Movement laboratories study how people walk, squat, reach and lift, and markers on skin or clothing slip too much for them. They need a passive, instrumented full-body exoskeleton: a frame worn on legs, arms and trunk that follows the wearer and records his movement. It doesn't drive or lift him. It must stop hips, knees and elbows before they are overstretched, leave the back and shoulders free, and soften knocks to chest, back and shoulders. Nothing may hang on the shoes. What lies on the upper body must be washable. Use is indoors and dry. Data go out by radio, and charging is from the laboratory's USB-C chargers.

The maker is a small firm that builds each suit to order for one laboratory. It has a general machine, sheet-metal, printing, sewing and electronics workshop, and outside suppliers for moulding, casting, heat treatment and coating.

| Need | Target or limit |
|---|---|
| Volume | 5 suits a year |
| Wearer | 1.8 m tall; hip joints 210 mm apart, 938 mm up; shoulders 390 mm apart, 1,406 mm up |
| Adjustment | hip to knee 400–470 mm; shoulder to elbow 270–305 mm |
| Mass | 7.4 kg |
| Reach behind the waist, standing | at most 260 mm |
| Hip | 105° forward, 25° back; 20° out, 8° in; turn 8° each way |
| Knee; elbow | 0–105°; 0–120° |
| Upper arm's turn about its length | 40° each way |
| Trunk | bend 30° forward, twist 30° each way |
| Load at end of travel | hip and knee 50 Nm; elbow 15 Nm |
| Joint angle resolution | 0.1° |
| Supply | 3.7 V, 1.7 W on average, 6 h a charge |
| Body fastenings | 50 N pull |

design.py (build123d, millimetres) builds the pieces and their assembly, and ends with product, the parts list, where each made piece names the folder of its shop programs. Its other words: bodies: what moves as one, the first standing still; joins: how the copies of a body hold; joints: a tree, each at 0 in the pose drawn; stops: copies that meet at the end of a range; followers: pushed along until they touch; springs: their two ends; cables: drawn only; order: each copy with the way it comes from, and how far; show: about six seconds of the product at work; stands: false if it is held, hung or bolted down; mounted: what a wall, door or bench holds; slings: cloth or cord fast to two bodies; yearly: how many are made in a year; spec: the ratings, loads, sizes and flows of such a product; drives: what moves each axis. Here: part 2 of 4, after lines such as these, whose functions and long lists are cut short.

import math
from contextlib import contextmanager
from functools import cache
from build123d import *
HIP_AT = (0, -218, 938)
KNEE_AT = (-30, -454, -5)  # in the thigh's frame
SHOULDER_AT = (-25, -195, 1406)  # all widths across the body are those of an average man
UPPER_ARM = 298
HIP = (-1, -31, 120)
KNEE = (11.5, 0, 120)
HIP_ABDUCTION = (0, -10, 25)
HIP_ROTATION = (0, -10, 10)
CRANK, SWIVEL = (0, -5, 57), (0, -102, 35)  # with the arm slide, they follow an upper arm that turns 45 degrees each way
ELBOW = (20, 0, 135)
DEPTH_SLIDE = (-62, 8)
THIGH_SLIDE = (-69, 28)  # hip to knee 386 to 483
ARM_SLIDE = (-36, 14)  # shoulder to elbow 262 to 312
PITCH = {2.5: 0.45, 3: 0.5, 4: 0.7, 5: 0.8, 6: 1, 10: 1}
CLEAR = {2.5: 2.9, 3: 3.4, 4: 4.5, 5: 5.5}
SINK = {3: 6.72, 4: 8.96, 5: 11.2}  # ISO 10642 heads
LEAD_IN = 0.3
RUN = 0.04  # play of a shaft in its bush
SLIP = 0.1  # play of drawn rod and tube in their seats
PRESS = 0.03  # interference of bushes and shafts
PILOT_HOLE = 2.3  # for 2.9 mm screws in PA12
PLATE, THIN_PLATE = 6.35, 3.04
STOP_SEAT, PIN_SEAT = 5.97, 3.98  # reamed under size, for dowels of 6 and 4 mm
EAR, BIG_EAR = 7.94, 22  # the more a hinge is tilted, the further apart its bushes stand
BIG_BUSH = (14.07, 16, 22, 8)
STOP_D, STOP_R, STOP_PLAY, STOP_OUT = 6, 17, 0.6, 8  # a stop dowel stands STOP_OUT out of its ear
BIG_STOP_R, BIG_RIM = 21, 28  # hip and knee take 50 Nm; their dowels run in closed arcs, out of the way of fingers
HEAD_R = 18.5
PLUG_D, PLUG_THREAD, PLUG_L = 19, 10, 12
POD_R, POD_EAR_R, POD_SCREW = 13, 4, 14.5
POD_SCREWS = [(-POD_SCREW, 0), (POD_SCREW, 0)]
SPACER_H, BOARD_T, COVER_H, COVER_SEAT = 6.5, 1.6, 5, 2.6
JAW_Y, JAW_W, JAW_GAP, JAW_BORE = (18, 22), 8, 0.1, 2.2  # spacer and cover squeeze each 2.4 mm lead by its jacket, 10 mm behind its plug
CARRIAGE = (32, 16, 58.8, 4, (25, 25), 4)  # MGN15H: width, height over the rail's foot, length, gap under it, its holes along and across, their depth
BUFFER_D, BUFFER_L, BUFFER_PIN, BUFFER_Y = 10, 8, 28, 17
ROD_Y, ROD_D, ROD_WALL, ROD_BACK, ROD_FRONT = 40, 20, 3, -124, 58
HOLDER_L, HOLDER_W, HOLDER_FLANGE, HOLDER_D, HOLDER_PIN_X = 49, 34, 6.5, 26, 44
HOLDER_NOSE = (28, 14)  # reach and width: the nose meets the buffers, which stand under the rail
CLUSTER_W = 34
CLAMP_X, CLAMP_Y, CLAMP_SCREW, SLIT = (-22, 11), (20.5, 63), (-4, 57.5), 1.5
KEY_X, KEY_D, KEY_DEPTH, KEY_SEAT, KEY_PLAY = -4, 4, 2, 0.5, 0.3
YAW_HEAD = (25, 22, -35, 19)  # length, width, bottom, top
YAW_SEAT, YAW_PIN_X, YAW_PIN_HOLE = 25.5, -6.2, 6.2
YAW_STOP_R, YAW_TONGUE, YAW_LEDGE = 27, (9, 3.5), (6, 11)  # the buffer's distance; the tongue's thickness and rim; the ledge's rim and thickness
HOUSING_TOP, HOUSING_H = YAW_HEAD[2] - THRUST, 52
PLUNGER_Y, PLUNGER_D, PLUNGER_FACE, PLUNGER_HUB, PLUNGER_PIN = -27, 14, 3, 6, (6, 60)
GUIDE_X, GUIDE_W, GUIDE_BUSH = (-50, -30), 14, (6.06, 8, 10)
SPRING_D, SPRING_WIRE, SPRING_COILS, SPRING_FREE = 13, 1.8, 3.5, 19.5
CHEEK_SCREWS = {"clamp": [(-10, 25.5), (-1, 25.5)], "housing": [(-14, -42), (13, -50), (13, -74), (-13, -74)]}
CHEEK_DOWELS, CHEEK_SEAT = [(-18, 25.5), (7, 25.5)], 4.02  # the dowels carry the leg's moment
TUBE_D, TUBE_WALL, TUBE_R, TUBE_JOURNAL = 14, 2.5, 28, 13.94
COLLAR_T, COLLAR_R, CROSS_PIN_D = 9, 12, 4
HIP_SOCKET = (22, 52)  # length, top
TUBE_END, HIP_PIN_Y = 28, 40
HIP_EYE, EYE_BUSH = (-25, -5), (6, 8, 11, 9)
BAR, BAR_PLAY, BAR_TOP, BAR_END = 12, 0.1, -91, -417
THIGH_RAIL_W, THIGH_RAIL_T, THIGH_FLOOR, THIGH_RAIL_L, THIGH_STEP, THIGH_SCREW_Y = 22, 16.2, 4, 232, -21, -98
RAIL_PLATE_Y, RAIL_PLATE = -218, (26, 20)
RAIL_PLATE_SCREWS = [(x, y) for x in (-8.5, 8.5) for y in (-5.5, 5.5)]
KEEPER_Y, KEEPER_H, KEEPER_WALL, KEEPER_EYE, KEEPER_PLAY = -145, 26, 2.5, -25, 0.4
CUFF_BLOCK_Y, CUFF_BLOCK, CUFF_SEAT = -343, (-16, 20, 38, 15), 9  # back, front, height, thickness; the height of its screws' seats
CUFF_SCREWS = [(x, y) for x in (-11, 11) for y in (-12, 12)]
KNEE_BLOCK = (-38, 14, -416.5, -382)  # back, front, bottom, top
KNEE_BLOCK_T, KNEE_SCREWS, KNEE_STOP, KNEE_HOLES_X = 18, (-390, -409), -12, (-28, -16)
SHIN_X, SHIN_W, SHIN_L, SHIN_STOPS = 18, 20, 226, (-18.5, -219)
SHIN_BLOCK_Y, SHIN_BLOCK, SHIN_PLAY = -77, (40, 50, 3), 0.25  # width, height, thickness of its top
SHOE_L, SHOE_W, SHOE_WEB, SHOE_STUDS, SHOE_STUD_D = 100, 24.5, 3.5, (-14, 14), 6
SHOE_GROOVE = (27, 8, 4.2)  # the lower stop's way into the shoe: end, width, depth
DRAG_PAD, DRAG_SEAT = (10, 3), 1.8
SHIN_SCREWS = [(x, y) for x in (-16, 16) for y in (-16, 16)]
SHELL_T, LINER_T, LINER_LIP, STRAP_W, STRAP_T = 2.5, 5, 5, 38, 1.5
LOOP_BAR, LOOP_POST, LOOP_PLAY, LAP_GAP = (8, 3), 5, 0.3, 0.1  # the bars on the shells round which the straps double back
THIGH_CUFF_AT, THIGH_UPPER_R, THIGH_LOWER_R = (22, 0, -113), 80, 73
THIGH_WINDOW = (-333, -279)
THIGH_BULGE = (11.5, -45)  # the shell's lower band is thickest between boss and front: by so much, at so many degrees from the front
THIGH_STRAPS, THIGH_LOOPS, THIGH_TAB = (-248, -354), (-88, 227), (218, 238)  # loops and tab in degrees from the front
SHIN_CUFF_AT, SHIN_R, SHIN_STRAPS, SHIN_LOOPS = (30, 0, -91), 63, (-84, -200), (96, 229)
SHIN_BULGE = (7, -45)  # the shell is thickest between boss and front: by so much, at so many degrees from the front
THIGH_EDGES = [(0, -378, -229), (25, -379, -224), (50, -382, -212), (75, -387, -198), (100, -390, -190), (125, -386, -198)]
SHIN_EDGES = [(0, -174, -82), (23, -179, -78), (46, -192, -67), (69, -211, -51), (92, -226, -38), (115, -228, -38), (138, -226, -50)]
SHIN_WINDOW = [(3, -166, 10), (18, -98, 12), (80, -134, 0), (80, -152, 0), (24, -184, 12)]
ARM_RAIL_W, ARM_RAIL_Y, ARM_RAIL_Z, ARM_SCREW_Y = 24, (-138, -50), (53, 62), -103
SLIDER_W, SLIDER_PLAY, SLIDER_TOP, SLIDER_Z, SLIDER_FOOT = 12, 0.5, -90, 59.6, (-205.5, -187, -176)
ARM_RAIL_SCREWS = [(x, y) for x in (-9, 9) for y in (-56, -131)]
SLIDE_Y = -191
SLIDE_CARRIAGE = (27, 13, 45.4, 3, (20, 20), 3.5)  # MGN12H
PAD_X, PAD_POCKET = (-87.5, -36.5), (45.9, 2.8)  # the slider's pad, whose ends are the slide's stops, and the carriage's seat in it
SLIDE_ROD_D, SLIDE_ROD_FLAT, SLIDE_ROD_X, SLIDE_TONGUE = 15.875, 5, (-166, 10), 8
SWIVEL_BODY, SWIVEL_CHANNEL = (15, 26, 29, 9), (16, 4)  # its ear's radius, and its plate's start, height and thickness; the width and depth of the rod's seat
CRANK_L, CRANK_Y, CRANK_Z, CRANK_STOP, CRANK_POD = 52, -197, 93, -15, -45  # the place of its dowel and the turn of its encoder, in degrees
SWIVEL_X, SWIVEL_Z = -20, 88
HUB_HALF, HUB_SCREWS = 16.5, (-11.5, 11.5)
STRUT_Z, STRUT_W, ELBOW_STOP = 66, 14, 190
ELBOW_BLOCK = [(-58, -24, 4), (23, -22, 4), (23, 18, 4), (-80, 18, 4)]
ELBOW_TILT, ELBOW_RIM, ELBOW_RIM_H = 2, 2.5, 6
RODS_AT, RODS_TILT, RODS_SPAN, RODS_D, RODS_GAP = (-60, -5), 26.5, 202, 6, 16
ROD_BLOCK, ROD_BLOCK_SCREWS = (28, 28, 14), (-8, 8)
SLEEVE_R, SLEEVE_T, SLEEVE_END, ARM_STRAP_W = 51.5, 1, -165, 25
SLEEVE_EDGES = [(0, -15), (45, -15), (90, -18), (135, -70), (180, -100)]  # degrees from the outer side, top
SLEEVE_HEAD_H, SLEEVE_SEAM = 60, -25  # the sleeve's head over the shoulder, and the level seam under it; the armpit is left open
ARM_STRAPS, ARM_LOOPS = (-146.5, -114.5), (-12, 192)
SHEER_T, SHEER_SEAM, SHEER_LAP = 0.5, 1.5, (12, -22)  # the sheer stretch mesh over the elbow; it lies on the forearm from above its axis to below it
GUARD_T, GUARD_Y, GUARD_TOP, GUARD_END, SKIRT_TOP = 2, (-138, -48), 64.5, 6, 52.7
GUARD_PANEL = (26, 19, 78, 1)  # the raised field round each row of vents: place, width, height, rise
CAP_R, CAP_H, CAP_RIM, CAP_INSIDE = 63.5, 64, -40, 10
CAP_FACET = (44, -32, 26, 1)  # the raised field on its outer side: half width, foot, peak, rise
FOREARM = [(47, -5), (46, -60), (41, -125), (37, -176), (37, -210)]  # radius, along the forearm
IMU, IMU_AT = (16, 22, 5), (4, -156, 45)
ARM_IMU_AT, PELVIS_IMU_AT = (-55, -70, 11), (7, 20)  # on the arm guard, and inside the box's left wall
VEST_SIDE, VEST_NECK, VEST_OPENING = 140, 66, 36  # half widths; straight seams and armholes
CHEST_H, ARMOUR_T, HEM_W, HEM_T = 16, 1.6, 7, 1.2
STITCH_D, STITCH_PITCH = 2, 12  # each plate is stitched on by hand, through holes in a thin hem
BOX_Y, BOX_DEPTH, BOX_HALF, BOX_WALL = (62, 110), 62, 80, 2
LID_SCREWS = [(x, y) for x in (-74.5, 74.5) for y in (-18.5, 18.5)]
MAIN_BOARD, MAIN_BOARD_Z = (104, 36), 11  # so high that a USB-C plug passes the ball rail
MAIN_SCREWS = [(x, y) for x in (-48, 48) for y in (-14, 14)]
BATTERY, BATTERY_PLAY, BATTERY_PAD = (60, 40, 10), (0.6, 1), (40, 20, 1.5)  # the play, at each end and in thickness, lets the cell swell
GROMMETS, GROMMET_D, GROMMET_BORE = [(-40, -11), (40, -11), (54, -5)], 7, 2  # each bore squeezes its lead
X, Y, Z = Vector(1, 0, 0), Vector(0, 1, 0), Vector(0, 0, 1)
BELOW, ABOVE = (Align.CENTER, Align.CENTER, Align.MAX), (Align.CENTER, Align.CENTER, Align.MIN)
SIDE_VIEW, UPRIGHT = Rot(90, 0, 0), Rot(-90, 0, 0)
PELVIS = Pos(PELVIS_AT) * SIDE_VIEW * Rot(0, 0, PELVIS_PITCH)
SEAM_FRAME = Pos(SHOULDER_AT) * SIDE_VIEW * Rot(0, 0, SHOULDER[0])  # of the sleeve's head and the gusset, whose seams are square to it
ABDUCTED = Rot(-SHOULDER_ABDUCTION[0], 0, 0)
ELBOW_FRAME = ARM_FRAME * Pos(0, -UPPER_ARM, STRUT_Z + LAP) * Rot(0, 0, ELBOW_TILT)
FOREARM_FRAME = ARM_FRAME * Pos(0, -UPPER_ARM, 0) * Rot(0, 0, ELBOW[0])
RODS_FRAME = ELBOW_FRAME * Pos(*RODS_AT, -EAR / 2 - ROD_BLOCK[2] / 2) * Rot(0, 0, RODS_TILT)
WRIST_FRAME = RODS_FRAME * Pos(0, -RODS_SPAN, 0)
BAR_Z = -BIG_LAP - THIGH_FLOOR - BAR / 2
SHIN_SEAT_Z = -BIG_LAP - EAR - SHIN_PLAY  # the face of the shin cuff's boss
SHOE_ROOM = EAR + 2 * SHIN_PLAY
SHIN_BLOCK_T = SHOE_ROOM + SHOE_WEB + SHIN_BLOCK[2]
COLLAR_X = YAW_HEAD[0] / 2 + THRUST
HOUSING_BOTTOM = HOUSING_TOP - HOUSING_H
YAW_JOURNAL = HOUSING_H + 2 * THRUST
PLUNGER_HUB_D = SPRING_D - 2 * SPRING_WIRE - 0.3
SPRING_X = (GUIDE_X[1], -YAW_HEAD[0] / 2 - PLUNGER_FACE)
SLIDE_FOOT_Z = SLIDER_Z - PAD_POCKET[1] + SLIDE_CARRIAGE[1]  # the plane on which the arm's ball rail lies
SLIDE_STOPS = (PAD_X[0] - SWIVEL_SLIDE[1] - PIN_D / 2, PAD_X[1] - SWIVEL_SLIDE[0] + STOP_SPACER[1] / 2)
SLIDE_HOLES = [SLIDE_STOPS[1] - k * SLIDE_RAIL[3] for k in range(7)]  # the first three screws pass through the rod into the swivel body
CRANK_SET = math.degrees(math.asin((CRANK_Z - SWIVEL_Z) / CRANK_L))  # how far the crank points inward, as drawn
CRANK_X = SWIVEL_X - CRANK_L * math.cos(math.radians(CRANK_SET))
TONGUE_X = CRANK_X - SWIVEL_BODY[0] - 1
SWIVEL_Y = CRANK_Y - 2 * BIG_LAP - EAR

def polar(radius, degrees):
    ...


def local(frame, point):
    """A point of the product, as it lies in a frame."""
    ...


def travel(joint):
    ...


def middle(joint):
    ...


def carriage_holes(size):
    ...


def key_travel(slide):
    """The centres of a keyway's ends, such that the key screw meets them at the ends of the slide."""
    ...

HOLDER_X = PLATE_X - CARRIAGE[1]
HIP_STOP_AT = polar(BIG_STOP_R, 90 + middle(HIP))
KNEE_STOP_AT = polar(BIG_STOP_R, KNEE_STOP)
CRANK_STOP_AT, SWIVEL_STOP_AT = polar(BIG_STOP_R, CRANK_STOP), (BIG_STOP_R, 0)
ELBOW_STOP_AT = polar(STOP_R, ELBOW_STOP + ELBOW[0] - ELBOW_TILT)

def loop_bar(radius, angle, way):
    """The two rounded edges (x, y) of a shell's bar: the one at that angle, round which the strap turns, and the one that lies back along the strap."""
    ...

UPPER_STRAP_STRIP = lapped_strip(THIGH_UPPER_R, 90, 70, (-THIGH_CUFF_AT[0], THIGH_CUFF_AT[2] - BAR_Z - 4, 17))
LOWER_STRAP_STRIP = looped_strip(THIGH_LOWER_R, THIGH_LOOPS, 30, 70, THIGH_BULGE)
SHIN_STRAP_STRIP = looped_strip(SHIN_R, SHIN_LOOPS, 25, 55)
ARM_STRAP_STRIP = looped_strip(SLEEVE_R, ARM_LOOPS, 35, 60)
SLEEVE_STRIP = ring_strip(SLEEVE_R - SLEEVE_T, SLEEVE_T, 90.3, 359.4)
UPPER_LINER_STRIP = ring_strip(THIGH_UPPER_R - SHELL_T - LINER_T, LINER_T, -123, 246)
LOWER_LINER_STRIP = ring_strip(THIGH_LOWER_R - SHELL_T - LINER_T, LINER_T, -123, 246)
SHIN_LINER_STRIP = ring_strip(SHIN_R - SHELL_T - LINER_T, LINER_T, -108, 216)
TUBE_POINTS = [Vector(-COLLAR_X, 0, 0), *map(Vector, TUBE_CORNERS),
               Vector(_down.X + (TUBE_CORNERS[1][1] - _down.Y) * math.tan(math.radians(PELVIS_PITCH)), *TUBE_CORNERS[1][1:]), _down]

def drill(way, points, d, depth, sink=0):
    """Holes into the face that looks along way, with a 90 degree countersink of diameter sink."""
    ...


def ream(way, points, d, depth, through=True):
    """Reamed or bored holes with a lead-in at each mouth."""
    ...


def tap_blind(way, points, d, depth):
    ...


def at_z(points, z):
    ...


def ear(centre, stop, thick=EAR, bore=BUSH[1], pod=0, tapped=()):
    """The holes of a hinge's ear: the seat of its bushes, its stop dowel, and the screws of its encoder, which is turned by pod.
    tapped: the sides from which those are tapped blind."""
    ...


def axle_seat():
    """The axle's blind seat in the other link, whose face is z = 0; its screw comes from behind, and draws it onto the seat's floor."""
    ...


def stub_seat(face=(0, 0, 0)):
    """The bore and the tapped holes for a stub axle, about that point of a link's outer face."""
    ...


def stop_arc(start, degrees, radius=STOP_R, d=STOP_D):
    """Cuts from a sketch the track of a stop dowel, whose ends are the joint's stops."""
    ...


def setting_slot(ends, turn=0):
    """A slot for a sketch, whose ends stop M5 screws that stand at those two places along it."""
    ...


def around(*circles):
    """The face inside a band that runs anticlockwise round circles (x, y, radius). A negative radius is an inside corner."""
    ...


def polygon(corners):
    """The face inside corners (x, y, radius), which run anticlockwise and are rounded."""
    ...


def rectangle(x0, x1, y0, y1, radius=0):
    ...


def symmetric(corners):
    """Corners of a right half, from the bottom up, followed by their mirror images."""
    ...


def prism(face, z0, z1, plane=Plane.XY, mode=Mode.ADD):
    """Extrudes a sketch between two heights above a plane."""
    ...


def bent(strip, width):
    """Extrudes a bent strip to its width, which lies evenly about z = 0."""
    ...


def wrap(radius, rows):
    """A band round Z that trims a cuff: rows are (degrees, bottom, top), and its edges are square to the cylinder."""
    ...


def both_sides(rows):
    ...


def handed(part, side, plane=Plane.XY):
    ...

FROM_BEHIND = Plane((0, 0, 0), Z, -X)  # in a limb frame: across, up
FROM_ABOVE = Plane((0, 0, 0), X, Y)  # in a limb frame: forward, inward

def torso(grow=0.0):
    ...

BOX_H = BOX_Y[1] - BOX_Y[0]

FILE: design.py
def make_lid():
    """The battery drops into a sleeve on the lid, which the box's top closes."""
    half, height, thick = BATTERY[0] / 2 + BATTERY_PLAY[0], BATTERY[1], BATTERY[2] + BATTERY_PLAY[1]
    top = BOX_H / 2 - BOX_WALL - 0.4
    with BuildPart() as lid:
        prism(rectangle(-BOX_HALF, BOX_HALF, -BOX_H / 2, BOX_H / 2, 5), 0, BOX_WALL)
        chamfer(lid.edges().group_by(Axis.Z)[-1], 1)
        prism(rectangle(-half - 2, half + 2, top - height - 2, top), -thick - 2, 0)
        prism(rectangle(-half, half, top - height, top + 1), -thick, 0, mode=Mode.SUBTRACT)
        prism(rectangle(7 - half, half - 7, top - height + 8, top + 8, 4), -thick - 2, -thick, mode=Mode.SUBTRACT)
        drill(Z, at_z(LID_SCREWS, BOX_WALL), CLEAR[3], BOX_WALL)
        drill(Z, at_z(GROMMETS, BOX_WALL), GROMMET_D, BOX_WALL)
    return lid.part


def make_main_board():
    with BuildPart() as board:
        prism(rectangle(-MAIN_BOARD[0] / 2, MAIN_BOARD[0] / 2, -MAIN_BOARD[1] / 2, MAIN_BOARD[1] / 2, 2), 0, BOARD_T)
        drill(Z, at_z(MAIN_SCREWS, BOARD_T), 3.2, BOARD_T)
    return board.part


# ================================================================ rear hip cluster, in the pelvis' frame
def make_rod_holder():
    """Stands on the carriage; its Z points backward."""
    half, reach, nose = HOLDER_W / 2, HOLDER_NOSE[0], HOLDER_NOSE[1] / 2
    with BuildPart() as holder:
        prism(polygon(symmetric([(nose, -reach, 1), (nose, -half, 5.8), (half, -half, 4), (half, half, 4)])), 0, HOLDER_FLANGE)
        Cylinder(HOLDER_D / 2, HOLDER_L, align=ABOVE)
        ream(Z, [(0, 0, HOLDER_L)], ROD_D + SLIP, HOLDER_L, through=False)
        drill(Z, at_z(carriage_holes(CARRIAGE), HOLDER_FLANGE), CLEAR[3], HOLDER_FLANGE)
        drill(X, [(HOLDER_D / 2, 0, HOLDER_X - HOLDER_PIN_X)], PIN_SEAT, HOLDER_D)
    return holder.part


def make_depth_rod():
    with BuildPart() as rod:
        with BuildSketch(Plane.YZ.offset(ROD_BACK)):
            Circle(ROD_D / 2)
            Circle(ROD_D / 2 - ROD_WALL, mode=Mode.SUBTRACT)
        extrude(amount=ROD_FRONT - ROD_BACK)
        with BuildSketch(Plane.XY.offset(KEY_DEPTH - ROD_D / 2)):  # the keyway is blind, so that the tube doesn't give in its clamp
            SlotCenterPoint((KEY_X + sum(DEPTH_SLIDE) / 2, 0), (KEY_X + key_travel(DEPTH_SLIDE)[1], 0), KEY_D + KEY_PLAY)
        extrude(amount=-KEY_DEPTH, mode=Mode.SUBTRACT)
        drill(Z, [(HOLDER_PIN_X, 0, ROD_D / 2)], CROSS_PIN_D + SLIP, ROD_D)
    return rod.part


def make_rod_clamp(slit=True):
    half = CLUSTER_W / 2
    with BuildPart() as clamp:
        shape = symmetric([(half, CLAMP_Y[0], 1), (half, ROD_Y + 7, 4), (8, CLAMP_SCREW[1] - 7, 4.2), (8, CLAMP_Y[1], 2)])
        prism(polygon(shape), -CLAMP_X[1], -CLAMP_X[0], FROM_BEHIND)
        ream(-X, [(CLAMP_X[0], ROD_Y, 0)], ROD_D + SLIP, CLAMP_X[1] - CLAMP_X[0])
        if slit:
            prism(rectangle(*CLAMP_X, ROD_Y, CLAMP_Y[1]), -SLIT / 2, SLIT / 2, mode=Mode.SUBTRACT)
        drill(Z, [(*CLAMP_SCREW, half)], CLEAR[5], CLUSTER_W)
        ream(Z, at_z(CHEEK_DOWELS, half), PIN_SEAT, CLUSTER_W)
        for s in (-1, 1):
            tap_blind(Z * s, at_z(CHEEK_SCREWS["clamp"], s * half), 4, 8)
            drill(Z * s, [(KEY_X, ROD_Y, s * half)], KEY_D, half - 5)
            drill(Z * s, [(KEY_X, ROD_Y, s * half)], 2 * KEY_D, KEY_SEAT)
    return clamp.part


def make_cheek():
    notch = JAW_W / 2 + 2.5  # for the encoder's jaws
    with BuildPart() as cheek:
        with BuildSketch():
            add(polygon([(-12, -105, 2), (-notch, -105, 2), (-notch, HOUSING_BOTTOM - 1, 2), (notch, HOUSING_BOTTOM - 1, 2), (notch, -105, 2), (12, -105, 2),
                         (22, -76, 12), (22, -44, 6), (9, -34, 6), (9, 15, 6), (13, 20, 4), (13, 33, 5), (-24, 33, 5),
                         (-24, 19, 4), (-10, 12, 6), (-10, -30, 8), (-33, -39, 6), (-33, -62, 12)]))
            with Locations((-0.5, -12)):
                SlotOverall(34, 9, rotation=90, mode=Mode.SUBTRACT)
            with Locations((-5, -62)):
                Circle(6, mode=Mode.SUBTRACT)
            with Locations((-1, -79), (-21, -58), (-26, -45)):
                Circle(3.5, mode=Mode.SUBTRACT)
        extrude(amount=THIN_PLATE / 2, both=True)
        drill(Z, at_z(CHEEK_SCREWS["clamp"] + CHEEK_SCREWS["housing"], THIN_PLATE / 2), CLEAR[4], THIN_PLATE)
        drill(Z, at_z(CHEEK_DOWELS, THIN_PLATE / 2), CHEEK_SEAT, THIN_PLATE)
    return cheek.part


def make_yaw_housing():
    """The cheeks lie on four bosses a side. A narrow arm at the back guides the plunger, and a ledge at the front carries the buffer."""
    half, reach, guide, ledge = CLUSTER_W / 2, POD_SCREW + POD_EAR_R, GUIDE_W / 2, YAW_STOP_R + YAW_LEDGE[0]
    with BuildPart() as housing:
        outline = polygon([(-reach, HOUSING_BOTTOM, 1), (reach, HOUSING_BOTTOM, 1), (reach, HOUSING_TOP - 20, 10), (ledge, HOUSING_TOP - YAW_LEDGE[1], 3), (ledge, HOUSING_TOP, 1),
                           (-reach, HOUSING_TOP, 2), (GUIDE_X[1], HOUSING_TOP - 2, 4.2), (GUIDE_X[1], PLUNGER_Y + guide, 1), (GUIDE_X[0], PLUNGER_Y + guide, 3), (GUIDE_X[0], PLUNGER_Y - guide, 3),
                           (-reach, HOUSING_TOP - 18, 10)])
        prism(outline, -YAW_HEAD[1] / 2, YAW_HEAD[1] / 2)
        for s in (-1, 1):
            for x0, x1 in ((GUIDE_X[0] - 1, -reach - 1), (reach + 1, ledge + 1)):
                prism(rectangle(x0, x1, HOUSING_BOTTOM, 0), s * guide, s * half, mode=Mode.SUBTRACT)
        with Locations(*CHEEK_SCREWS["housing"]):
            Cylinder(4.2, CLUSTER_W)
        ream(Y, [(0, HOUSING_TOP, 0)], BIG_BUSH[1], HOUSING_H)
        ream(Y, [(YAW_STOP_R, HOUSING_TOP, 0)], STOP_SEAT, STOP_OUT, through=False)
        ream(-X, [(GUIDE_X[0], PLUNGER_Y, 0)], GUIDE_BUSH[1], GUIDE_X[1] - GUIDE_X[0], through=False)
        tap_blind(-Y, [(x, HOUSING_BOTTOM, 0) for x, _ in POD_SCREWS], 2.5, 7)
        for s in (-1, 1):
            tap_blind(Z * s, at_z(CHEEK_SCREWS["housing"], s * half), 4, 8)
    return housing.part


def yaw_tongue(arc=True):
    """The underside of the yaw head. The ends of the arc in its tongue meet the buffer."""
    x, y = YAW_HEAD[0] / 2 - 1, YAW_HEAD[1] / 2 - 1
    ends = [(*polar(YAW_STOP_R, a), BUFFER_D / 2 + YAW_TONGUE[1]) for a in HIP_ROTATION[1:]]
    with BuildSketch() as tongue:
        add(around((-x, -y, 1), (x + 2, -y - 11, -10), *ends, (x + 2, y + 11, -10), (-x, y, 1)))
        if arc:
            stop_arc(HIP_ROTATION[1], travel(HIP_ROTATION), YAW_STOP_R, BUFFER_D)
    return FROM_ABOVE.offset(YAW_HEAD[2]).location * tongue.face()


def make_yaw_head(arc=True):
    """Turns on the yaw shaft and carries the hip tube."""
    length, width, bottom, top = YAW_HEAD
    with BuildPart() as head:
        prism(rectangle(-length / 2, length / 2, -width / 2, width / 2, 1), bottom, top, FROM_ABOVE)
        extrude(yaw_tongue(arc), YAW_TONGUE[0], Y)
        ream(X, [(length / 2, 0, 0)], BIG_BUSH[1], length)
        ream(-Y, [(0, bottom, 0)], TUBE_D, YAW_SEAT, through=False)
        ream(X, [(length / 2, -STOP_R, 0)], STOP_SEAT, length / 2, through=False)
        tap_blind(-X, [(-length / 2, y, 0) for y, _ in POD_SCREWS], 2.5, 7)
    return head.part


def make_yaw_shaft():
    """Hollow; z = 0 at its lower end. It slips into the head, is turned until the stop dowel passes, and is then held by retaining compound."""
    with BuildPart() as shaft:
        Cylinder(TUBE_D / 2, YAW_JOURNAL, align=ABOVE)
        with Locations((0, 0, YAW_JOURNAL)):
            Cylinder((TUBE_D - RUN) / 2, YAW_SEAT, align=ABOVE)
        chamfer(shaft.edges().group_by(Axis.Z)[-1], 0.5)
        drill(-Z, [(0, 0, 0)], PLUG_THREAD - PITCH[PLUG_THREAD], YAW_JOURNAL + YAW_SEAT)
        drill(-Z, [(0, 0, 0)], PLUG_THREAD, PLUG_L + 3)
        drill(X, [(TUBE_D, 0, YAW_JOURNAL - YAW_HEAD[2] - STOP_R)], YAW_PIN_HOLE, 2 * TUBE_D)
    return shaft.part


def make_plunger():
    """Its greased face at z = 0 presses on the yaw head; the spring sits round its hub."""
    with BuildPart() as plunger:
        Cylinder(PLUNGER_D / 2, PLUNGER_FACE, align=ABOVE)
        Cylinder(PLUNGER_HUB_D / 2, PLUNGER_FACE + PLUNGER_HUB, align=ABOVE)
        chamfer(plunger.edges().group_by(Axis.Z)[-1], LEAD_IN)
        drill(Z, [(0, 0, PLUNGER_FACE + PLUNGER_HUB)], PLUNGER_PIN[0] - PRESS, PLUNGER_FACE + PLUNGER_HUB)
    return plunger.part


def make_centring_spring():
    with BuildPart() as spring:
        prism(Face(Wire.make_circle(SPRING_D / 2), [Wire.make_circle(SPRING_D / 2 - SPRING_WIRE)]), 0, SPRING_X[1] - SPRING_X[0])
    return spring.part


def make_stop_collar():
    """Pinned to the hip tube; the ends of its arc stop the abduction."""
    with BuildPart() as collar:
        with BuildSketch():
            add(around((0, 0, COLLAR_R), (*polar(STOP_R, -90 - travel(HIP_ABDUCTION) / 2), 7), (*polar(STOP_R, -90 + travel(HIP_ABDUCTION) / 2), 7)))
            stop_arc(270 - travel(HIP_ABDUCTION) / 2, travel(HIP_ABDUCTION))
        extrude(amount=COLLAR_T / 2, both=True)
        ream(Z, [(0, 0, COLLAR_T / 2)], TUBE_D + SLIP, COLLAR_T)
        drill(X, [(COLLAR_R + 1, 0, 0)], PIN_SEAT, 2 * COLLAR_R + 2)
    return collar.part


COLLAR_FRAME = Pos(COLLAR_X + COLLAR_T / 2, 0, 0) * Rot(middle(HIP_ABDUCTION), 0, 0) * Rot(0, 90, 0)
COLLAR_PIN_WAY = Z.rotate(Axis.X, middle(HIP_ABDUCTION))
TUBE_PIN_AT = local(PELVIS, Vector(HIP_AT) + (0, 0, HIP_PIN_Y))


def make_hip_tube(side):
    """Its rear end is the axle of the abduction; it runs round the hip and turns down into the hip block."""
    with BuildPart() as tube:
        with BuildLine() as path:
            FilletPolyline(*TUBE_POINTS, radius=TUBE_R)
        with BuildSketch(Plane(TUBE_POINTS[0], z_dir=X)):
            Circle(TUBE_D / 2)
            Circle(TUBE_D / 2 - TUBE_WALL, mode=Mode.SUBTRACT)
        sweep(path=path.line)
        prism(Face(Wire.make_circle(TUBE_D), [Wire.make_circle(TUBE_JOURNAL / 2)]), -COLLAR_X, COLLAR_X, Plane.YZ, Mode.SUBTRACT)  # the ground journal
        drill(-X, [TUBE_POINTS[0]], PLUG_THREAD, PLUG_L + 3)
        drill(COLLAR_PIN_WAY, [COLLAR_FRAME.position + COLLAR_PIN_WAY * TUBE_D], CROSS_PIN_D + SLIP, 2 * TUBE_D)
        drill(Z, [TUBE_PIN_AT + Z * TUBE_D], CROSS_PIN_D + SLIP, 2 * TUBE_D)
    return handed(tube.part, side)


# ================================================================ leg
def make_hip_block():
    half, top = HIP_SOCKET[0] / 2, HIP_SOCKET[1]
    with BuildPart() as block:
        front = [(0, 0, POD_R - 1), (POD_SCREW, 0, 4.5), (half + 12, 18, -12), (half - 3, top - 3, 3), (3 - half, top - 3, 3), (-half - 8, 30, -8), (*HIP_STOP_AT, 6.5)]
        prism(around(*front, (-POD_SCREW, 0, 4.5)), -BIG_EAR / 2, BIG_EAR / 2)
        prism(around(*front, (*HIP_EYE, 8)), -EAR / 2, EAR / 2)
        ear((0, 0, 0), HIP_STOP_AT, BIG_EAR, BIG_BUSH[1], tapped=(-1, 1))
        ream(Z, [(*HIP_EYE, EAR / 2)], EYE_BUSH[1], EAR)
        ream(Y, [(0, top, 0)], TUBE_D + SLIP, top - TUBE_END, through=False)
        drill(Z, [(0, HIP_PIN_Y, BIG_EAR / 2)], PIN_SEAT, BIG_EAR)
    return block.part


def make_thigh_rail():
    """A channel in which the thigh bar slides; z = 0 is its outer face."""
    half, lobe = THIGH_RAIL_W / 2, BIG_RIM - BIG_STOP_R
    with BuildPart() as rail:
        with BuildSketch():
            ends = [(*polar(BIG_STOP_R + 0.1, 90 + s * travel(HIP) / 2), lobe) for s in (-1, 1)]
            add(around(ends[0], (0, 0, BIG_RIM), ends[1], (-half - 20, -32, -20), (2 - half, 2 - THIGH_RAIL_L, 2), (half - 2, 2 - THIGH_RAIL_L, 2), (half + 20, -32, -20)))
            stop_arc(90 - travel(HIP) / 2, travel(HIP), BIG_STOP_R)
        extrude(amount=-THIGH_RAIL_T)
        prism(rectangle(-30, 30, THIGH_STEP, 30), -THIGH_RAIL_T, -EAR, mode=Mode.SUBTRACT)
        prism(rectangle(-(BAR + BAR_PLAY) / 2, (BAR + BAR_PLAY) / 2, -THIGH_RAIL_L - 10, BAR_TOP - THIGH_SLIDE[0] + 4, 4), -THIGH_RAIL_T, -THIGH_FLOOR, mode=Mode.SUBTRACT)
        with BuildSketch():
            setting_slot([THIGH_SCREW_Y - end for end in THIGH_SLIDE], 90)
        extrude(amount=-THIGH_RAIL_T, mode=Mode.SUBTRACT)
        stub_seat()
        drill(Z, [(0, KEEPER_Y, 0)], 3, THIGH_FLOOR)
        tap_blind(-Z, [(x, RAIL_PLATE_Y + y, -THIGH_RAIL_T) for x, y in RAIL_PLATE_SCREWS], 2.5, 6.5)
    return rail.part


def make_rail_plate():
    """Closes the channel at the rail's lower end, so that a push on the leg can't lever the bar out about its screw."""
    width, height = RAIL_PLATE
    with BuildPart() as plate:
        prism(rectangle(-width / 2, width / 2, -height / 2, height / 2, 3), 0, THIN_PLATE)
        drill(Z, at_z(RAIL_PLATE_SCREWS, THIN_PLATE), CLEAR[2.5], THIN_PLATE)
    return plate.part


def make_keeper():
    """Guides the lead to the knee."""
    half, depth = THIGH_RAIL_W / 2 + KEEPER_PLAY, THIGH_RAIL_T + KEEPER_PLAY
    with BuildPart() as keeper:
        with BuildSketch():
            add(rectangle(-half - KEEPER_WALL, half + KEEPER_WALL, -KEEPER_WALL, depth + 2, 2.5))
            with Locations((KEEPER_EYE + 4, THIGH_RAIL_T / 2)):
                SlotOverall(17, 9)
            add(rectangle(-half, half, 0, depth), mode=Mode.SUBTRACT)
        extrude(amount=KEEPER_H / 2, both=True)
        drill(Z, [(KEEPER_EYE, THIGH_RAIL_T / 2, KEEPER_H / 2)], 6, KEEPER_H)
        drill(-Y, [(0, -KEEPER_WALL, 0)], CLEAR[3], KEEPER_WALL)
    return keeper.part


def make_thigh_bar():
    with BuildPart() as bar:
        prism(rectangle(-BAR / 2, BAR / 2, BAR_END, BAR_TOP), -BAR / 2, BAR / 2)
        drill(Z, [(0, y, BAR / 2) for y in (THIGH_SCREW_Y, *KNEE_SCREWS)], 5, BAR)
    return bar.part


def make_cuff_block():
    """Straddles the thigh bar; z = 0 lies on the cuff's boss."""
    back, front, height, thick = CUFF_BLOCK
    with BuildPart() as block:
        prism(rectangle(back, front, -height / 2, height / 2, 3), 0, thick)
        prism(rectangle(-(BAR + BAR_PLAY) / 2, (BAR + BAR_PLAY) / 2, -height, height), 0, BAR + BAR_PLAY, mode=Mode.SUBTRACT)
        drill(Z, at_z(CUFF_SCREWS, thick), CLEAR[3], thick)
        drill(Z, at_z(CUFF_SCREWS, thick), 6, thick - CUFF_SEAT)
        drill(-X, [(back, 0, BAR / 2)], 5, -back)
    return block.part


def make_knee_block(side):
    """In the thigh's frame; z = 0 is the middle of its ear."""
    back, front, bottom, top = KNEE_BLOCK
    x, y, z = KNEE_AT
    inner, face, stop = -BIG_EAR / 2, EAR - BIG_EAR / 2, (x + KNEE_STOP_AT[0], y + KNEE_STOP_AT[1])
    with BuildPart() as block:
        prism(around((x, y, POD_R + 1), (front - 9, y - 4, 9), (front - 3, top - 3, 3), (back + 3, top - 3, 3), (back - 8, bottom - 4, -8), (x - POD_SCREW, y, 5.5)),
              face - KNEE_BLOCK_T, face)
        prism(around((x, y, POD_R - 1), (*stop, 6.5), (x, y, POD_R - 1), (x - POD_SCREW, y, 4)), face, BIG_EAR / 2)
        prism(rectangle(-80, 40, y - 30, bottom), face - KNEE_BLOCK_T, inner, mode=Mode.SUBTRACT)
        prism(rectangle(-(BAR + BAR_PLAY) / 2, (BAR + BAR_PLAY) / 2, bottom - 1, top + 1), face - KNEE_BLOCK_T, BAR_Z + BAR / 2 - z, mode=Mode.SUBTRACT)
        prism(rectangle(back + 3, -BAR / 2 - 4, bottom + 3, top - 3, 4), face - KNEE_BLOCK_T, face - 4, mode=Mode.SUBTRACT)
        ear((x, y, 0), KNEE_STOP_AT, BIG_EAR, BIG_BUSH[1], tapped=(1,))
        drill(Z, [(0, y, face) for y in KNEE_SCREWS], CLEAR[5], KNEE_BLOCK_T, SINK[5])
        drill(Z, [(x, sum(KNEE_SCREWS) / 2 + dy, face) for x in KNEE_HOLES_X for dy in (-8, 8)], 5, KNEE_BLOCK_T)
        drill(Z, [(1, y + 17, face)], 8, KNEE_BLOCK_T)  # too small for a finger
    return handed(block.part, side)


def make_shin_rail(side):
    """In the shin's frame; z = 0 is its outer face."""
    half = SHIN_W / 2
    with BuildPart() as rail:
        with BuildSketch():
            add(around((0, 0, BIG_RIM), (*polar(BIG_STOP_R + 0.1, KNEE_STOP + travel(KNEE) + 4), BIG_RIM - BIG_STOP_R), (0, 0, HEAD_R), (SHIN_X - half - 3, -21.5, -3),
                       (SHIN_X - half + 4, 4 - SHIN_L, 4), (SHIN_X + half - 4, 4 - SHIN_L, 4)))
            stop_arc(KNEE_STOP, travel(KNEE), BIG_STOP_R)
        extrude(amount=-EAR)
        stub_seat()
        drill(Z, [(SHIN_X, y, 0) for y in SHIN_STOPS], 4, EAR)
    return handed(rail.part, side)


def make_shin_block():
    """Holds the slide shoe on the cuff's boss, which lies at z = 0."""
    width, height, top = SHIN_BLOCK
    with BuildPart() as block:
        prism(rectangle(-width / 2, width / 2, -height / 2, height / 2, 4), 0, SHIN_BLOCK_T)
        prism(rectangle(-(SHOE_W + SLIP) / 2, (SHOE_W + SLIP) / 2, -height, height), 0, SHIN_BLOCK_T - top, mode=Mode.SUBTRACT)
        drill(Z, at_z(SHIN_SCREWS, SHIN_BLOCK_T), CLEAR[3], SHIN_BLOCK_T)
        drill(Z, at_z(SHIN_SCREWS, SHIN_BLOCK_T), 6, top)
        drill(Z, [(0, y, SHIN_BLOCK_T) for y in SHOE_STUDS], SHOE_STUD_D + 2 * SLIP, top)
    return block.part


def make_slide_shoe():
    """Slides on the shin rail against the drag of a felt pad. It is twice as long as the block, so that the shin's pull, 75 mm beside it, can't cock it."""
    top, half = SHIN_BLOCK[1] / 2, SHOE_W / 2
    end, groove_w, groove_depth = SHOE_GROOVE
    with BuildPart() as shoe:
        prism(rectangle(-half, half, top - SHOE_L, top, 1), 0, SHIN_BLOCK_T)
        prism(rectangle(-SHOE_W, SHOE_W, -top - SLIP, SHOE_L), SHOE_ROOM + SHOE_WEB, SHIN_BLOCK_T, mode=Mode.SUBTRACT)
        with Locations(*[(0, y, SHIN_BLOCK_T) for y in SHOE_STUDS]):
            Cylinder(SHOE_STUD_D / 2, SHIN_BLOCK[2], align=BELOW)
        prism(rectangle(-SHIN_W / 2 - SHIN_PLAY, SHIN_W / 2 + SHIN_PLAY, -SHOE_L, SHOE_L), 0, SHOE_ROOM, mode=Mode.SUBTRACT)
        prism(rectangle(-groove_w / 2, groove_w / 2, -SHOE_L, -end, groove_w / 2 - 0.2), 0, SHOE_ROOM + groove_depth, mode=Mode.SUBTRACT)
        drill(-Z, [(0, 0, SHOE_ROOM)], DRAG_PAD[0] - SLIP, DRAG_SEAT)
    return shoe.part


def strap_loops(radius, loops, z, width=STRAP_W, bulge=(0, 0)):
    """Two bars, each on two posts, for a strap at that height; the first may stand on a bulge of the shell."""
    half = width / 2 + 1
    for angle, way, (x, y) in zip(loops, (1, -1), (polar(*bulge), (0, 0))):
        edges = [Vector(edge) for edge in loop_bar(radius, angle, way)]
        feet = [edge.normalized() * (radius - 0.5) for edge in edges]
        circles = [(x + p.X, y + p.Y, LOOP_BAR[1] / 2) for p in (feet[0], *edges, feet[1])][::way]
        prism(around(*circles[1:3]), z - half, z + half)
        for post in (z - half - LOOP_POST, z + half):
            prism(around(*circles), post, post + LOOP_POST)


def cuff_boss(x, z, width, height, face, radius, screws=()):
    """A flat on a cuff's outer side, at y = -face, for the block that carries it."""
    with BuildPart() as boss:
        prism(rectangle(x - width / 2, x + width / 2, z - height / 2, z + height / 2, 4), radius / 2, face, Plane.XZ)
        Cylinder(radius - 1, 1000, mode=Mode.SUBTRACT)
        if screws:
            drill(-Y, [(sx, -face, sz) for sx, sz in screws], PILOT_HOLE, 8.5)
    return boss.part

def make_thigh_shell(side):
    """Upright about the thigh's own axis; the outer side is -y. Its lower band is thickest between the front and the boss, through which the hip's stop loads it."""
    low, high = THIGH_WINDOW
    back, front, height, _ = CUFF_BLOCK
    outside = [(THIGH_UPPER_R, -170), (THIGH_UPPER_R, high - 3), (THIGH_LOWER_R, low + 10), (THIGH_LOWER_R, -410)]
    top, bottom = outside[0][1], outside[-1][1]
    with BuildPart() as shell:
        with Locations((*polar(*THIGH_BULGE), bottom)):
            Cylinder(THIGH_LOWER_R, high - 6 - bottom, align=ABOVE)
        for wall, mode in ((0, Mode.ADD), (SHELL_T, Mode.SUBTRACT)):
            with BuildSketch(Plane.XZ):
                Polygon(*[(r - wall, z) for r, z in outside], (0, bottom), (0, top), align=None)
            revolve(axis=Axis.Z, mode=mode)
        add(wrap(THIGH_UPPER_R, both_sides(THIGH_EDGES)), mode=Mode.INTERSECT)
        prism(rectangle(8, 140, low, high, 20), -100, 100, Plane.XZ, Mode.SUBTRACT)
        reach = STRAP_W / 2 + LOOP_POST + 2
        with BuildPart():  # a tab for the lower strap's rear loop
            prism(Face(Wire.make_circle(THIGH_LOWER_R), [Wire.make_circle(THIGH_LOWER_R - SHELL_T)]), THIGH_STRAPS[1] - reach, THIGH_STRAPS[1] + reach)
            prism(polygon([(0, 0, 0), *[(*polar(2 * THIGH_LOWER_R, a), 0) for a in THIGH_TAB]]), -500, 0, mode=Mode.INTERSECT)
        strap_loops(THIGH_LOWER_R, THIGH_LOOPS, THIGH_STRAPS[1], bulge=THIGH_BULGE)
        x = -THIGH_CUFF_AT[0]
        add(cuff_boss(x + (back + front) / 2, CUFF_BLOCK_Y, front - back, height, BAR_Z - BAR / 2 - THIGH_CUFF_AT[2], THIGH_LOWER_R,
                      [(x + sx, CUFF_BLOCK_Y + sz) for sx, sz in CUFF_SCREWS]))
    return handed(shell.part, side, Plane.XZ)


def make_shin_shell(side):
    """Its wall is thickest between the front and the boss, through which the knee's stop loads it."""
    x = SHIN_X - SHIN_CUFF_AT[0]
    with BuildPart() as shell:
        with BuildSketch():
            Circle(SHIN_R)
            with Locations(polar(*SHIN_BULGE)):
                Circle(SHIN_R)
            Circle(SHIN_R - SHELL_T, mode=Mode.SUBTRACT)
        extrude(amount=-250)
        add(wrap(SHIN_R, both_sides(SHIN_EDGES)[:-1]), mode=Mode.INTERSECT)
        prism(polygon(SHIN_WINDOW[::-1]), -100, 100, Plane.XZ, Mode.SUBTRACT)
        for z in SHIN_STRAPS:
            strap_loops(SHIN_R, SHIN_LOOPS, z)
        face = SHIN_SEAT_Z - SHIN_CUFF_AT[2]
        add(cuff_boss(x, SHIN_BLOCK_Y, *SHIN_BLOCK[:2], face, SHIN_R, [(x + sx, SHIN_BLOCK_Y + sz) for sx, sz in SHIN_SCREWS]))
        add(cuff_boss(x, SHIN_BLOCK_Y + (SHIN_BLOCK[1] - SHOE_L) / 2, SHOE_W, SHOE_L, face, SHIN_R))
    return handed(shell.part, side, Plane.XZ)


def liner(strip, rows):
    with BuildPart() as foam:
        bent(strip, 1000)
        add(wrap(strip[3][0][0], both_sides(rows)), mode=Mode.INTERSECT)
    return foam.part


def make_upper_thigh_liner():
    return liner(UPPER_LINER_STRIP, [(a, THIGH_WINDOW[1] + 1, top + LINER_LIP) for a, _, top in THIGH_EDGES])


def make_lower_thigh_liner():
    return liner(LOWER_LINER_STRIP, [(a, bottom - LINER_LIP, THIGH_WINDOW[0] - 1) for a, bottom, _ in THIGH_EDGES])


def make_shin_liner():
    return liner(SHIN_LINER_STRIP, [(a, bottom + 2, top + LINER_LIP) for a, bottom, top in SHIN_EDGES])


def webbing(strip, width):
    """A strap as it is worn, with its laps."""
    with BuildPart() as strap:
        bent(strip, width)
    return strap.part


def make_upper_thigh_strap():
    return webbing(UPPER_STRAP_STRIP, STRAP_W)


def make_lower_thigh_strap():
    return webbing(LOWER_STRAP_STRIP, STRAP_W)


def make_shin_strap():
    return webbing(SHIN_STRAP_STRIP, STRAP_W)


# ================================================================ arm
def make_arm_rail():
    """In the arm's frame: a channel for the slider, which the guard carries."""
    (inner, outer), (low, high) = ARM_RAIL_Z, ARM_RAIL_Y
    with BuildPart() as rail:
        with BuildSketch(Plane.XY.offset(inner)):
            add(rectangle(-ARM_RAIL_W / 2, ARM_RAIL_W / 2, low, high, 2))
            with BuildSketch(mode=Mode.SUBTRACT):
                setting_slot([ARM_SCREW_Y - end for end in ARM_SLIDE], 90)
        extrude(amount=outer - inner)
        prism(rectangle(-(SLIDER_W + SLIDER_PLAY) / 2, (SLIDER_W + SLIDER_PLAY) / 2, low - 1, high + 1), inner, SLIDER_Z, mode=Mode.SUBTRACT)
        drill(Z, at_z(ARM_RAIL_SCREWS, outer), 3, outer - inner)
    return rail.part


def make_arm_slider(side):
    """Its foot reaches back, above the way of the slide's stops, to a pad with the carriage's seat."""
    half, (bottom, waist, top), (back, front) = SLIDER_W / 2, SLIDER_FOOT, PAD_X
    x, (length, depth) = sum(PAD_X) / 2, PAD_POCKET
    with BuildPart() as slider:
        prism(polygon([(back, bottom, 1), (front, bottom, 1), (front, waist, 1.5), (half, waist, 10), (half, SLIDER_TOP, 4), (-half, SLIDER_TOP, 4), (-half, top, 4), (back, top, 1)]), -PLATE, 0)
        prism(rectangle(x - length / 2, x + length / 2, bottom, top), -depth, 0, mode=Mode.SUBTRACT)
        drill(Z, [(0, ARM_SCREW_Y, 0)], 5, PLATE)
        drill(-Z, [(x + dx, SLIDE_Y + dy, -PLATE) for dx, dy in carriage_holes(SLIDE_CARRIAGE)], CLEAR[3], PLATE, SINK[3])
    return handed(slider.part, side)


def make_slide_rod():
    """Along X in the arm's frame. One flat carries the whole ball rail, and the pin that is the rear stop; its front half is a tongue in the swivel body."""
    (back, front), flat = SLIDE_ROD_X, -SLIDE_ROD_FLAT
    with BuildPart() as rod:
        with BuildSketch(Plane.YZ.offset(back)):
            Circle(SLIDE_ROD_D / 2)
        extrude(amount=front - back)
        chamfer(rod.edges().filter_by(GeomType.CIRCLE), 1)
        split(bisect_by=Plane.XY.offset(flat), keep=Keep.TOP)
        prism(rectangle(TONGUE_X, front, -SLIDE_ROD_D, SLIDE_ROD_D), flat + SLIDE_TONGUE, SLIDE_ROD_D, mode=Mode.SUBTRACT)
        drill(-Z, [(x, 0, flat) for x in SLIDE_HOLES[:3]], CLEAR[3], SLIDE_TONGUE)
        tap_blind(-Z, [(x, 0, flat) for x in SLIDE_HOLES[3:]], 3, SLIDE_TONGUE)
        ream(-Z, [(SLIDE_STOPS[0], 0, flat)], PIN_SEAT, 9, through=False)
    return rod.part


ROD_SEAT = Vector(-CRANK_X, CRANK_Z - SLIDE_FOOT_Z - SLIDE_TONGUE, SLIDE_Y - CRANK_Y)  # in the swivel body: the middle of the channel's floor, beside the arm's axis


def make_swivel_body(side, channel=True):
    """Upright about the crank's hinge, with z = 0 in the middle of its ear. The rod lies in a channel along its inner side."""
    (radius, start, height, thick), (width, depth) = SWIVEL_BODY, SWIVEL_CHANNEL
    inner, outer, front, nose = ROD_SEAT.Y + depth, ROD_SEAT.Y - thick, ROD_SEAT.X + SLIDE_ROD_X[1], CRANK_STOP_AT[0] + 6.5
    boss = [(1 - radius, inner - 1, 1), (0, 0, radius), (*polar(POD_SCREW, CRANK_POD), 4.5), (*CRANK_STOP_AT, 6.5)]
    with BuildPart() as swivel:
        prism(around(*boss, (nose - 1, inner - 1, 1)), -BIG_EAR / 2, BIG_EAR / 2)
        prism(around(*boss, (nose + 6, outer - 6, -6), (front - 1, outer + 1, 1), (front - 1, inner - 1, 1)), ROD_SEAT.Z - height / 2, BIG_EAR / 2)
        prism(rectangle(start, front, outer, inner, 1), BIG_EAR / 2, ROD_SEAT.Z + height / 2)
        ear((0, 0, 0), CRANK_STOP_AT, BIG_EAR, BIG_BUSH[1], CRANK_POD, tapped=(1,))
        if channel:
            prism(rectangle(-radius, front, ROD_SEAT.Y, inner), ROD_SEAT.Z - width / 2, ROD_SEAT.Z + width / 2, mode=Mode.SUBTRACT)
            tap_blind(Y, [ROD_SEAT + X * x for x in SLIDE_HOLES[:3]], 3, thick + 0.5)
    return handed(swivel.part, side)


def make_crank():
    """Along X from its hinge on the swivel body to the swivel. It holds both axles, and has the arcs of both stops on its outer side."""
    first, second, lobe = CRANK_STOP - CRANK_SET - CRANK[2], SWIVEL[1] - CRANK_SET, BIG_RIM - BIG_STOP_R
    ends = [Vector(CRANK_L, 0) + polar(BIG_STOP_R + 0.1, a) for a in (second, second + travel(SWIVEL))]
    with BuildPart() as crank:
        with BuildSketch():
            add(around((0, 0, HEAD_R), (*polar(BIG_STOP_R + 0.1, first), lobe), (CRANK_L, 0, BIG_RIM), (ends[1].X, ends[1].Y, lobe), (CRANK_L, 0, HEAD_R), (CRANK_L / 2, 28, -18)))
            stop_arc(first, travel(CRANK), BIG_STOP_R)
            with Locations((CRANK_L, 0)):
                stop_arc(second, travel(SWIVEL), BIG_STOP_R)
        extrude(amount=EAR / 2, both=True)
        for x in (0, CRANK_L):
            stub_seat((x, 0, EAR / 2))
    return crank.part


def make_swivel_hub():
    """Upright about the swivel's axis, with z = 0 in the middle of its ear. The strut is screwed to its inner side."""
    inner = SWIVEL_Z - STRUT_Z
    with BuildPart() as hub:
        prism(around((0, -POD_SCREW, 4.5), (*SWIVEL_STOP_AT, 6.5), (HUB_HALF - 1, inner - 1, 1), (1 - HUB_HALF, inner - 1, 1), (4 - HUB_HALF, 8, 4), (0, 0, POD_R - 0.5)),
              -BIG_EAR / 2, BIG_EAR / 2)
        ear((0, 0, 0), SWIVEL_STOP_AT, BIG_EAR, BIG_BUSH[1], 90, tapped=(-1, 1))
        tap_blind(Y, [(x, inner, 0) for x in HUB_SCREWS], 5, 9.5)
    return hub.part


STRUT_SCREWS = [(SWIVEL_X + x, UPPER_ARM + SWIVEL_Y) for x in HUB_SCREWS]


def make_elbow_strut(side):
    """About the elbow's axis; z = 0 is its outer face."""
    waist, flank = Vector(SWIVEL_X, STRUT_SCREWS[0][1]) / 2, 24
    front, back = (waist + waist.normalized().cross(Z) * (s * (STRUT_W / 2 + flank)) for s in (1, -1))
    with BuildPart() as strut:
        with BuildSketch():
            add(around((0, 0, HEAD_R), (front.X, front.Y, -flank), *[(*at, 7) for at in reversed(STRUT_SCREWS)], (back.X, back.Y, -flank)))
            stop_arc(ELBOW_STOP, travel(ELBOW))
        extrude(amount=-EAR)
        axle_seat()
        drill(-Z, at_z(STRUT_SCREWS, -EAR), CLEAR[5], EAR, SINK[5])
    return handed(strut.part, side)


def make_elbow_block(side):
    with BuildPart() as block:
        prism(polygon(ELBOW_BLOCK), -EAR / 2, EAR / 2 + ELBOW_RIM_H)
        with BuildSketch(Plane.XY.offset(EAR / 2)) as tray:
            add(polygon([(x, y, r + ELBOW_RIM) for x, y, r in ELBOW_BLOCK]))
            offset(amount=-ELBOW_RIM)
        extrude(tray.sketch, ELBOW_RIM_H, Z, mode=Mode.SUBTRACT)
        prism(rectangle(-JAW_W / 2 - 1, JAW_W / 2 + 1, -2 * JAW_Y[1], 2 * JAW_Y[1]), EAR / 2, EAR / 2 + ELBOW_RIM_H, mode=Mode.SUBTRACT)  # for the encoder's jaws
        ear((0, 0, 0), ELBOW_STOP_AT)
        drill(Z, [local(ELBOW_FRAME, (RODS_FRAME * Pos(0, y, ROD_BLOCK[2] / 2 + EAR)).position) for y in ROD_BLOCK_SCREWS], 4, EAR)
        prism(rectangle(-46, -22, -17, 12, 4), -EAR / 2 + 2, EAR / 2, mode=Mode.SUBTRACT)
    return handed(block.part, side)


def make_rod_block():
    """Holds the two forearm rods, at the elbow and at the wrist. Its screws enter from +z."""
    width, length, thick = ROD_BLOCK
    with BuildPart() as block:
        prism(rectangle(-width / 2, width / 2, -length / 2, length / 2, 2), -thick / 2, thick / 2)
        ream(Y, [(x, length / 2, 0) for x in (-RODS_GAP / 2, RODS_GAP / 2)], RODS_D + SLIP, length, through=False)
        drill(Z, [(0, y, thick / 2) for y in ROD_BLOCK_SCREWS], CLEAR[4], thick, SINK[4])
        drill(Z, [(x, 0, thick / 2) for x in (-RODS_GAP / 2, RODS_GAP / 2)], 4, thick / 2)
    return block.part


FOREARM_ROD_L = RODS_SPAN + ROD_BLOCK[1]


def make_forearm_rod():
    with BuildPart() as rod:
        Cylinder(RODS_D / 2, FOREARM_ROD_L, align=ABOVE)
    return rod.part


def dome(radius, height, rim):
    """About the arm's axis, from its crown down to the rim."""
    with BuildPart() as solid:
        with BuildSketch():
            with BuildLine():
                crown = Spline((0, height), (0.62 * radius, 0.83 * height), (0.93 * radius, 0.36 * height), (radius, -12), tangents=((1, 0), (0, -1)))
                Polyline(crown @ 1, (radius, rim), (0, rim), crown @ 0)
            make_face()
        revolve(axis=Axis.Y)
    return solid.part.rotate(Axis.Y, 90)


def make_shoulder_cap():
    """In the arm's frame: a dome with a rolled rim, open toward the neck. Its hem is stitched to the sleeve."""
    half, foot, peak, rise = CAP_FACET
    with BuildPart() as cap:
        add(dome(CAP_R + rise, CAP_H + rise, CAP_RIM))
        prism(polygon([(-half, foot, 3), (half, foot, 3), (0, peak, 8)]), 0, 2 * CAP_R, mode=Mode.INTERSECT)
        add(dome(CAP_R, CAP_H, CAP_RIM))
        with Locations(Plane((0, CAP_RIM + 2.5, 0), -Z, Y)):
            Torus(CAP_R - 1, 2)
        add(dome(CAP_R - GUARD_T, CAP_H - GUARD_T, CAP_RIM + GUARD_T), mode=Mode.SUBTRACT)
        with Locations(Plane((0, CAP_RIM, 0), -Z, Y)):
            Cylinder(SLEEVE_R + HEM_T, HEM_W, align=BELOW)
            Cylinder(SLEEVE_R, 2 * HEM_W, mode=Mode.SUBTRACT)
        split(bisect_by=Plane.XY.offset(CAP_INSIDE), keep=Keep.TOP)
        for way in (Z.rotate(Axis.Y, k * math.degrees(STITCH_PITCH / SLEEVE_R)) for k in range(-5, 6)):
            drill(way, [way * (SLEEVE_R + 2 * HEM_T) + Y * (CAP_RIM - HEM_W / 2)], STITCH_D, 3 * HEM_T)
    return cap.part


def strap_notches(radius, loops, heights):
    """In a limb's frame: for each strap a notch in both edges of a guard, and a bar across it."""
    half = ARM_STRAP_W / 2 + 1
    with BuildPart(mode=Mode.PRIVATE) as bars:
        for y in heights:
            strap_loops(radius, loops, y, ARM_STRAP_W)
    for y in heights:
        prism(rectangle(-80, 80, y - half, y + half), 0, 5 - polar(radius + GUARD_T, loops[0])[1], mode=Mode.SUBTRACT)
    add(UPRIGHT * bars.part)


def make_arm_guard():
    """In the arm's frame: a vented plate over the rail, with a window to the length screw. Its ends and its skirt sit on the sleeve, where two straps hold it."""
    (low, high), (vents, panel_w, panel_h, rise), half = GUARD_Y, GUARD_PANEL, ARM_RAIL_W / 2
    wide, tall, mid = SLEEVE_R + GUARD_T + 0.5, GUARD_TOP + 1.5, (low + high) / 2
    with BuildPart() as guard:
        with BuildSketch(FROM_ABOVE.offset(low)):
            Ellipse(wide + rise, tall + rise)
        extrude(amount=high - low)
        with BuildSketch(), Locations((-vents, mid), (vents, mid)):
            RectangleRounded(panel_w, panel_h, 4)
        extrude(amount=2 * tall, mode=Mode.INTERSECT)
        with BuildSketch(FROM_ABOVE.offset(low)):
            Ellipse(wide, tall)
        extrude(amount=high - low)
        x, y, z = ARM_IMU_AT  # a flat for the inertial sensor at either edge, so that it serves both arms
        prism(rectangle(z - IMU[0] / 2 - 1, z + IMU[0] / 2 + 1, y - IMU[1] / 2 - 1, y + IMU[1] / 2 + 1, 2), x, -x, FROM_BEHIND)
        with BuildSketch(FROM_ABOVE.offset(low + GUARD_END)):
            Ellipse(wide - GUARD_T, tall - GUARD_T)
        extrude(amount=high - low - 2 * GUARD_END, mode=Mode.SUBTRACT)
        prism(rectangle(-half - 3, half + 3, low, high), ARM_RAIL_Z[1] - 4, GUARD_TOP)
        split(bisect_by=Plane.XY.offset(GUARD_TOP), keep=Keep.BOTTOM)
        with BuildSketch(FROM_ABOVE.offset(SLEEVE_END)):  # the skirt, which is flat under the slider
            Circle(SLEEVE_R + GUARD_T)
            add(rectangle(-wide, wide, -tall, -SKIRT_TOP), mode=Mode.SUBTRACT)
        extrude(amount=low - SLEEVE_END)
        split(bisect_by=Plane.XY.offset(1), keep=Keep.TOP)
        strap_notches(SLEEVE_R, ARM_LOOPS, ARM_STRAPS)
        drill(Y, [(0, 0, 0)], 2 * SLEEVE_R, -2 * SLEEVE_END)
        prism(rectangle(-half - 0.4, half + 0.4, low, ARM_RAIL_Y[1] + 0.4), 0, ARM_RAIL_Z[1], mode=Mode.SUBTRACT)
        drill(Z, at_z(ARM_RAIL_SCREWS, GUARD_TOP), CLEAR[3], GUARD_TOP - ARM_RAIL_Z[1], SINK[3])
        with BuildSketch(Plane.XY.offset(40)):
            with Locations((0, ARM_SCREW_Y - sum(ARM_SLIDE) / 2)):
                RectangleRounded(20, ARM_SLIDE[1] - ARM_SLIDE[0] + 11, 3)
            for s in (-1, 1):
                with Locations((s * vents, mid)), GridLocations(0, 18, 1, 4):
                    SlotOverall(16, 6, rotation=s * 50)
        extrude(amount=40, mode=Mode.SUBTRACT)
    return guard.part


def make_sleeve():
    """Stretch mesh, upright about the upper arm; the outer side is -y, and the armpit is cut away."""
    with BuildPart() as sleeve:
        bent(SLEEVE_STRIP, 400)
        rows = [(a * 0.999 - 90, SLEEVE_END, top) for a, top in both_sides(SLEEVE_EDGES)]
        add(wrap(SLEEVE_R, rows), mode=Mode.INTERSECT)
        split(bisect_by=Plane((ABDUCTED * UPRIGHT).inverse() * FROM_ABOVE.offset(SLEEVE_SEAM).location), keep=Keep.BOTTOM)
    return sleeve.part


@cache
def shoulder_former(grow=0.0):
    """In the seam's frame: the outside of the sleeve's head."""
    return ABDUCTED * dome(SLEEVE_R + grow, SLEEVE_HEAD_H + grow, 3 * SLEEVE_SEAM)


def make_sleeve_head():
    """Stretch mesh over the shoulder, under the cap; it twists as the arm swings fore and aft."""
    with BuildPart() as head:
        add(shoulder_former())
        prism(rectangle(-80, 80, SLEEVE_SEAM, 80), 0, 80, mode=Mode.INTERSECT)
        add(shoulder_former(-SLEEVE_T), mode=Mode.SUBTRACT)
    return head.part


def gusset_former(grow=0.0, past=0):
    """In the seam's frame: a straight run from the vest's armhole to the sleeve's head, and so far past both."""
    ends, length = [], -SHOULDER_AT[1] - VEST_SIDE
    for solid, z in ((SEAM_FRAME.inverse() * torso(), -length), (shoulder_former(), 0)):
        ways = [Vector(polar(1, a)) for a in range(-36, 217, 18)]
        ends.append([max((p for p, _ in solid.find_intersection_points(Axis((0, 0, z), way))), key=way.dot) + way * grow for way in ways])
    arches = [[a + (a - b) * (past / length) for a, b in zip(*pair)] for pair in (ends, ends[::-1])]
    return Solid.make_loft([Wire([Edge.make_spline(arch, parameters=list(range(len(arch)))), Edge.make_line(arch[-1], arch[0])]) for arch in arches], ruled=True)


def make_shoulder_gusset(side):
    """Stretch mesh from the vest to the sleeve's head; it folds as the arm is raised sideways."""
    with BuildPart() as gusset:
        add(gusset_former())
        split(bisect_by=FROM_ABOVE.offset(SLEEVE_SEAM), keep=Keep.TOP)
        add(gusset_former(-SLEEVE_T, 1), mode=Mode.SUBTRACT)
    return handed(gusset.part, side)


def elbow_former(grow=0.0, past=0):
    """In the arm's frame: the outside of the mesh, from the sleeve's end onto the forearm sleeve, and so far past both."""
    radius, lean = FOREARM[0][0] + SHEER_T + grow, math.radians(ELBOW[0])
    with BuildPart() as limb:
        for y in sorted({SLEEVE_END + past, SLEEVE_END}, reverse=True):
            with BuildSketch(Plane.XZ.offset(-y)):
                Circle(SLEEVE_R + grow)
        for y in (SHEER_LAP[0], SHEER_LAP[1] - past):
            with BuildSketch(Plane.XZ.offset(UPPER_ARM - y)), Locations((-y * math.tan(lean), 0)):
                Ellipse(radius / math.cos(lean), radius)
        loft(ruled=True)
    return limb.part


def make_elbow_sleeve(keep):
    """The front or the back half."""
    with BuildPart() as half:
        add(elbow_former())
        add(elbow_former(-SHEER_T, 1), mode=Mode.SUBTRACT)
        split(bisect_by=Plane.YZ.offset(SHEER_SEAM), keep=keep)
    return half.part


def make_arm_strap():
    return webbing(ARM_STRAP_STRIP, ARM_STRAP_W)


def forearm(grow=0.0, past=0):
    """The forearm inside its sleeve, along -Y."""
    profile = [(r + grow, y) for r, y in FOREARM]
    with BuildPart() as limb:
        with BuildSketch():
            with BuildLine():
                Spline(*profile[:-1], tangents=((0, -1), (0, -1)))
                Polyline(profile[-2], (profile[-1][0], profile[-1][1] - past), (0, profile[-1][1] - past), (0, profile[0][1] + past), (profile[0][0], profile[0][1] + past))
                if past:
                    Line((profile[0][0], profile[0][1] + past), profile[0])
            make_face()
        revolve(axis=Axis.Y)
    return limb.part.rotate(Axis.Y, 90)


def make_forearm_sleeve():
    """One of the two halves."""
    with BuildPart() as half:
        add(forearm())
        add(forearm(-SLEEVE_T, 1), mode=Mode.SUBTRACT)
        split(bisect_by=Plane.XY, keep=Keep.TOP)
    return half.part


WRIST_SEAT = FOREARM_FRAME.inverse() * WRIST_FRAME * Pos(0, 0, -ROD_BLOCK[2] / 2)
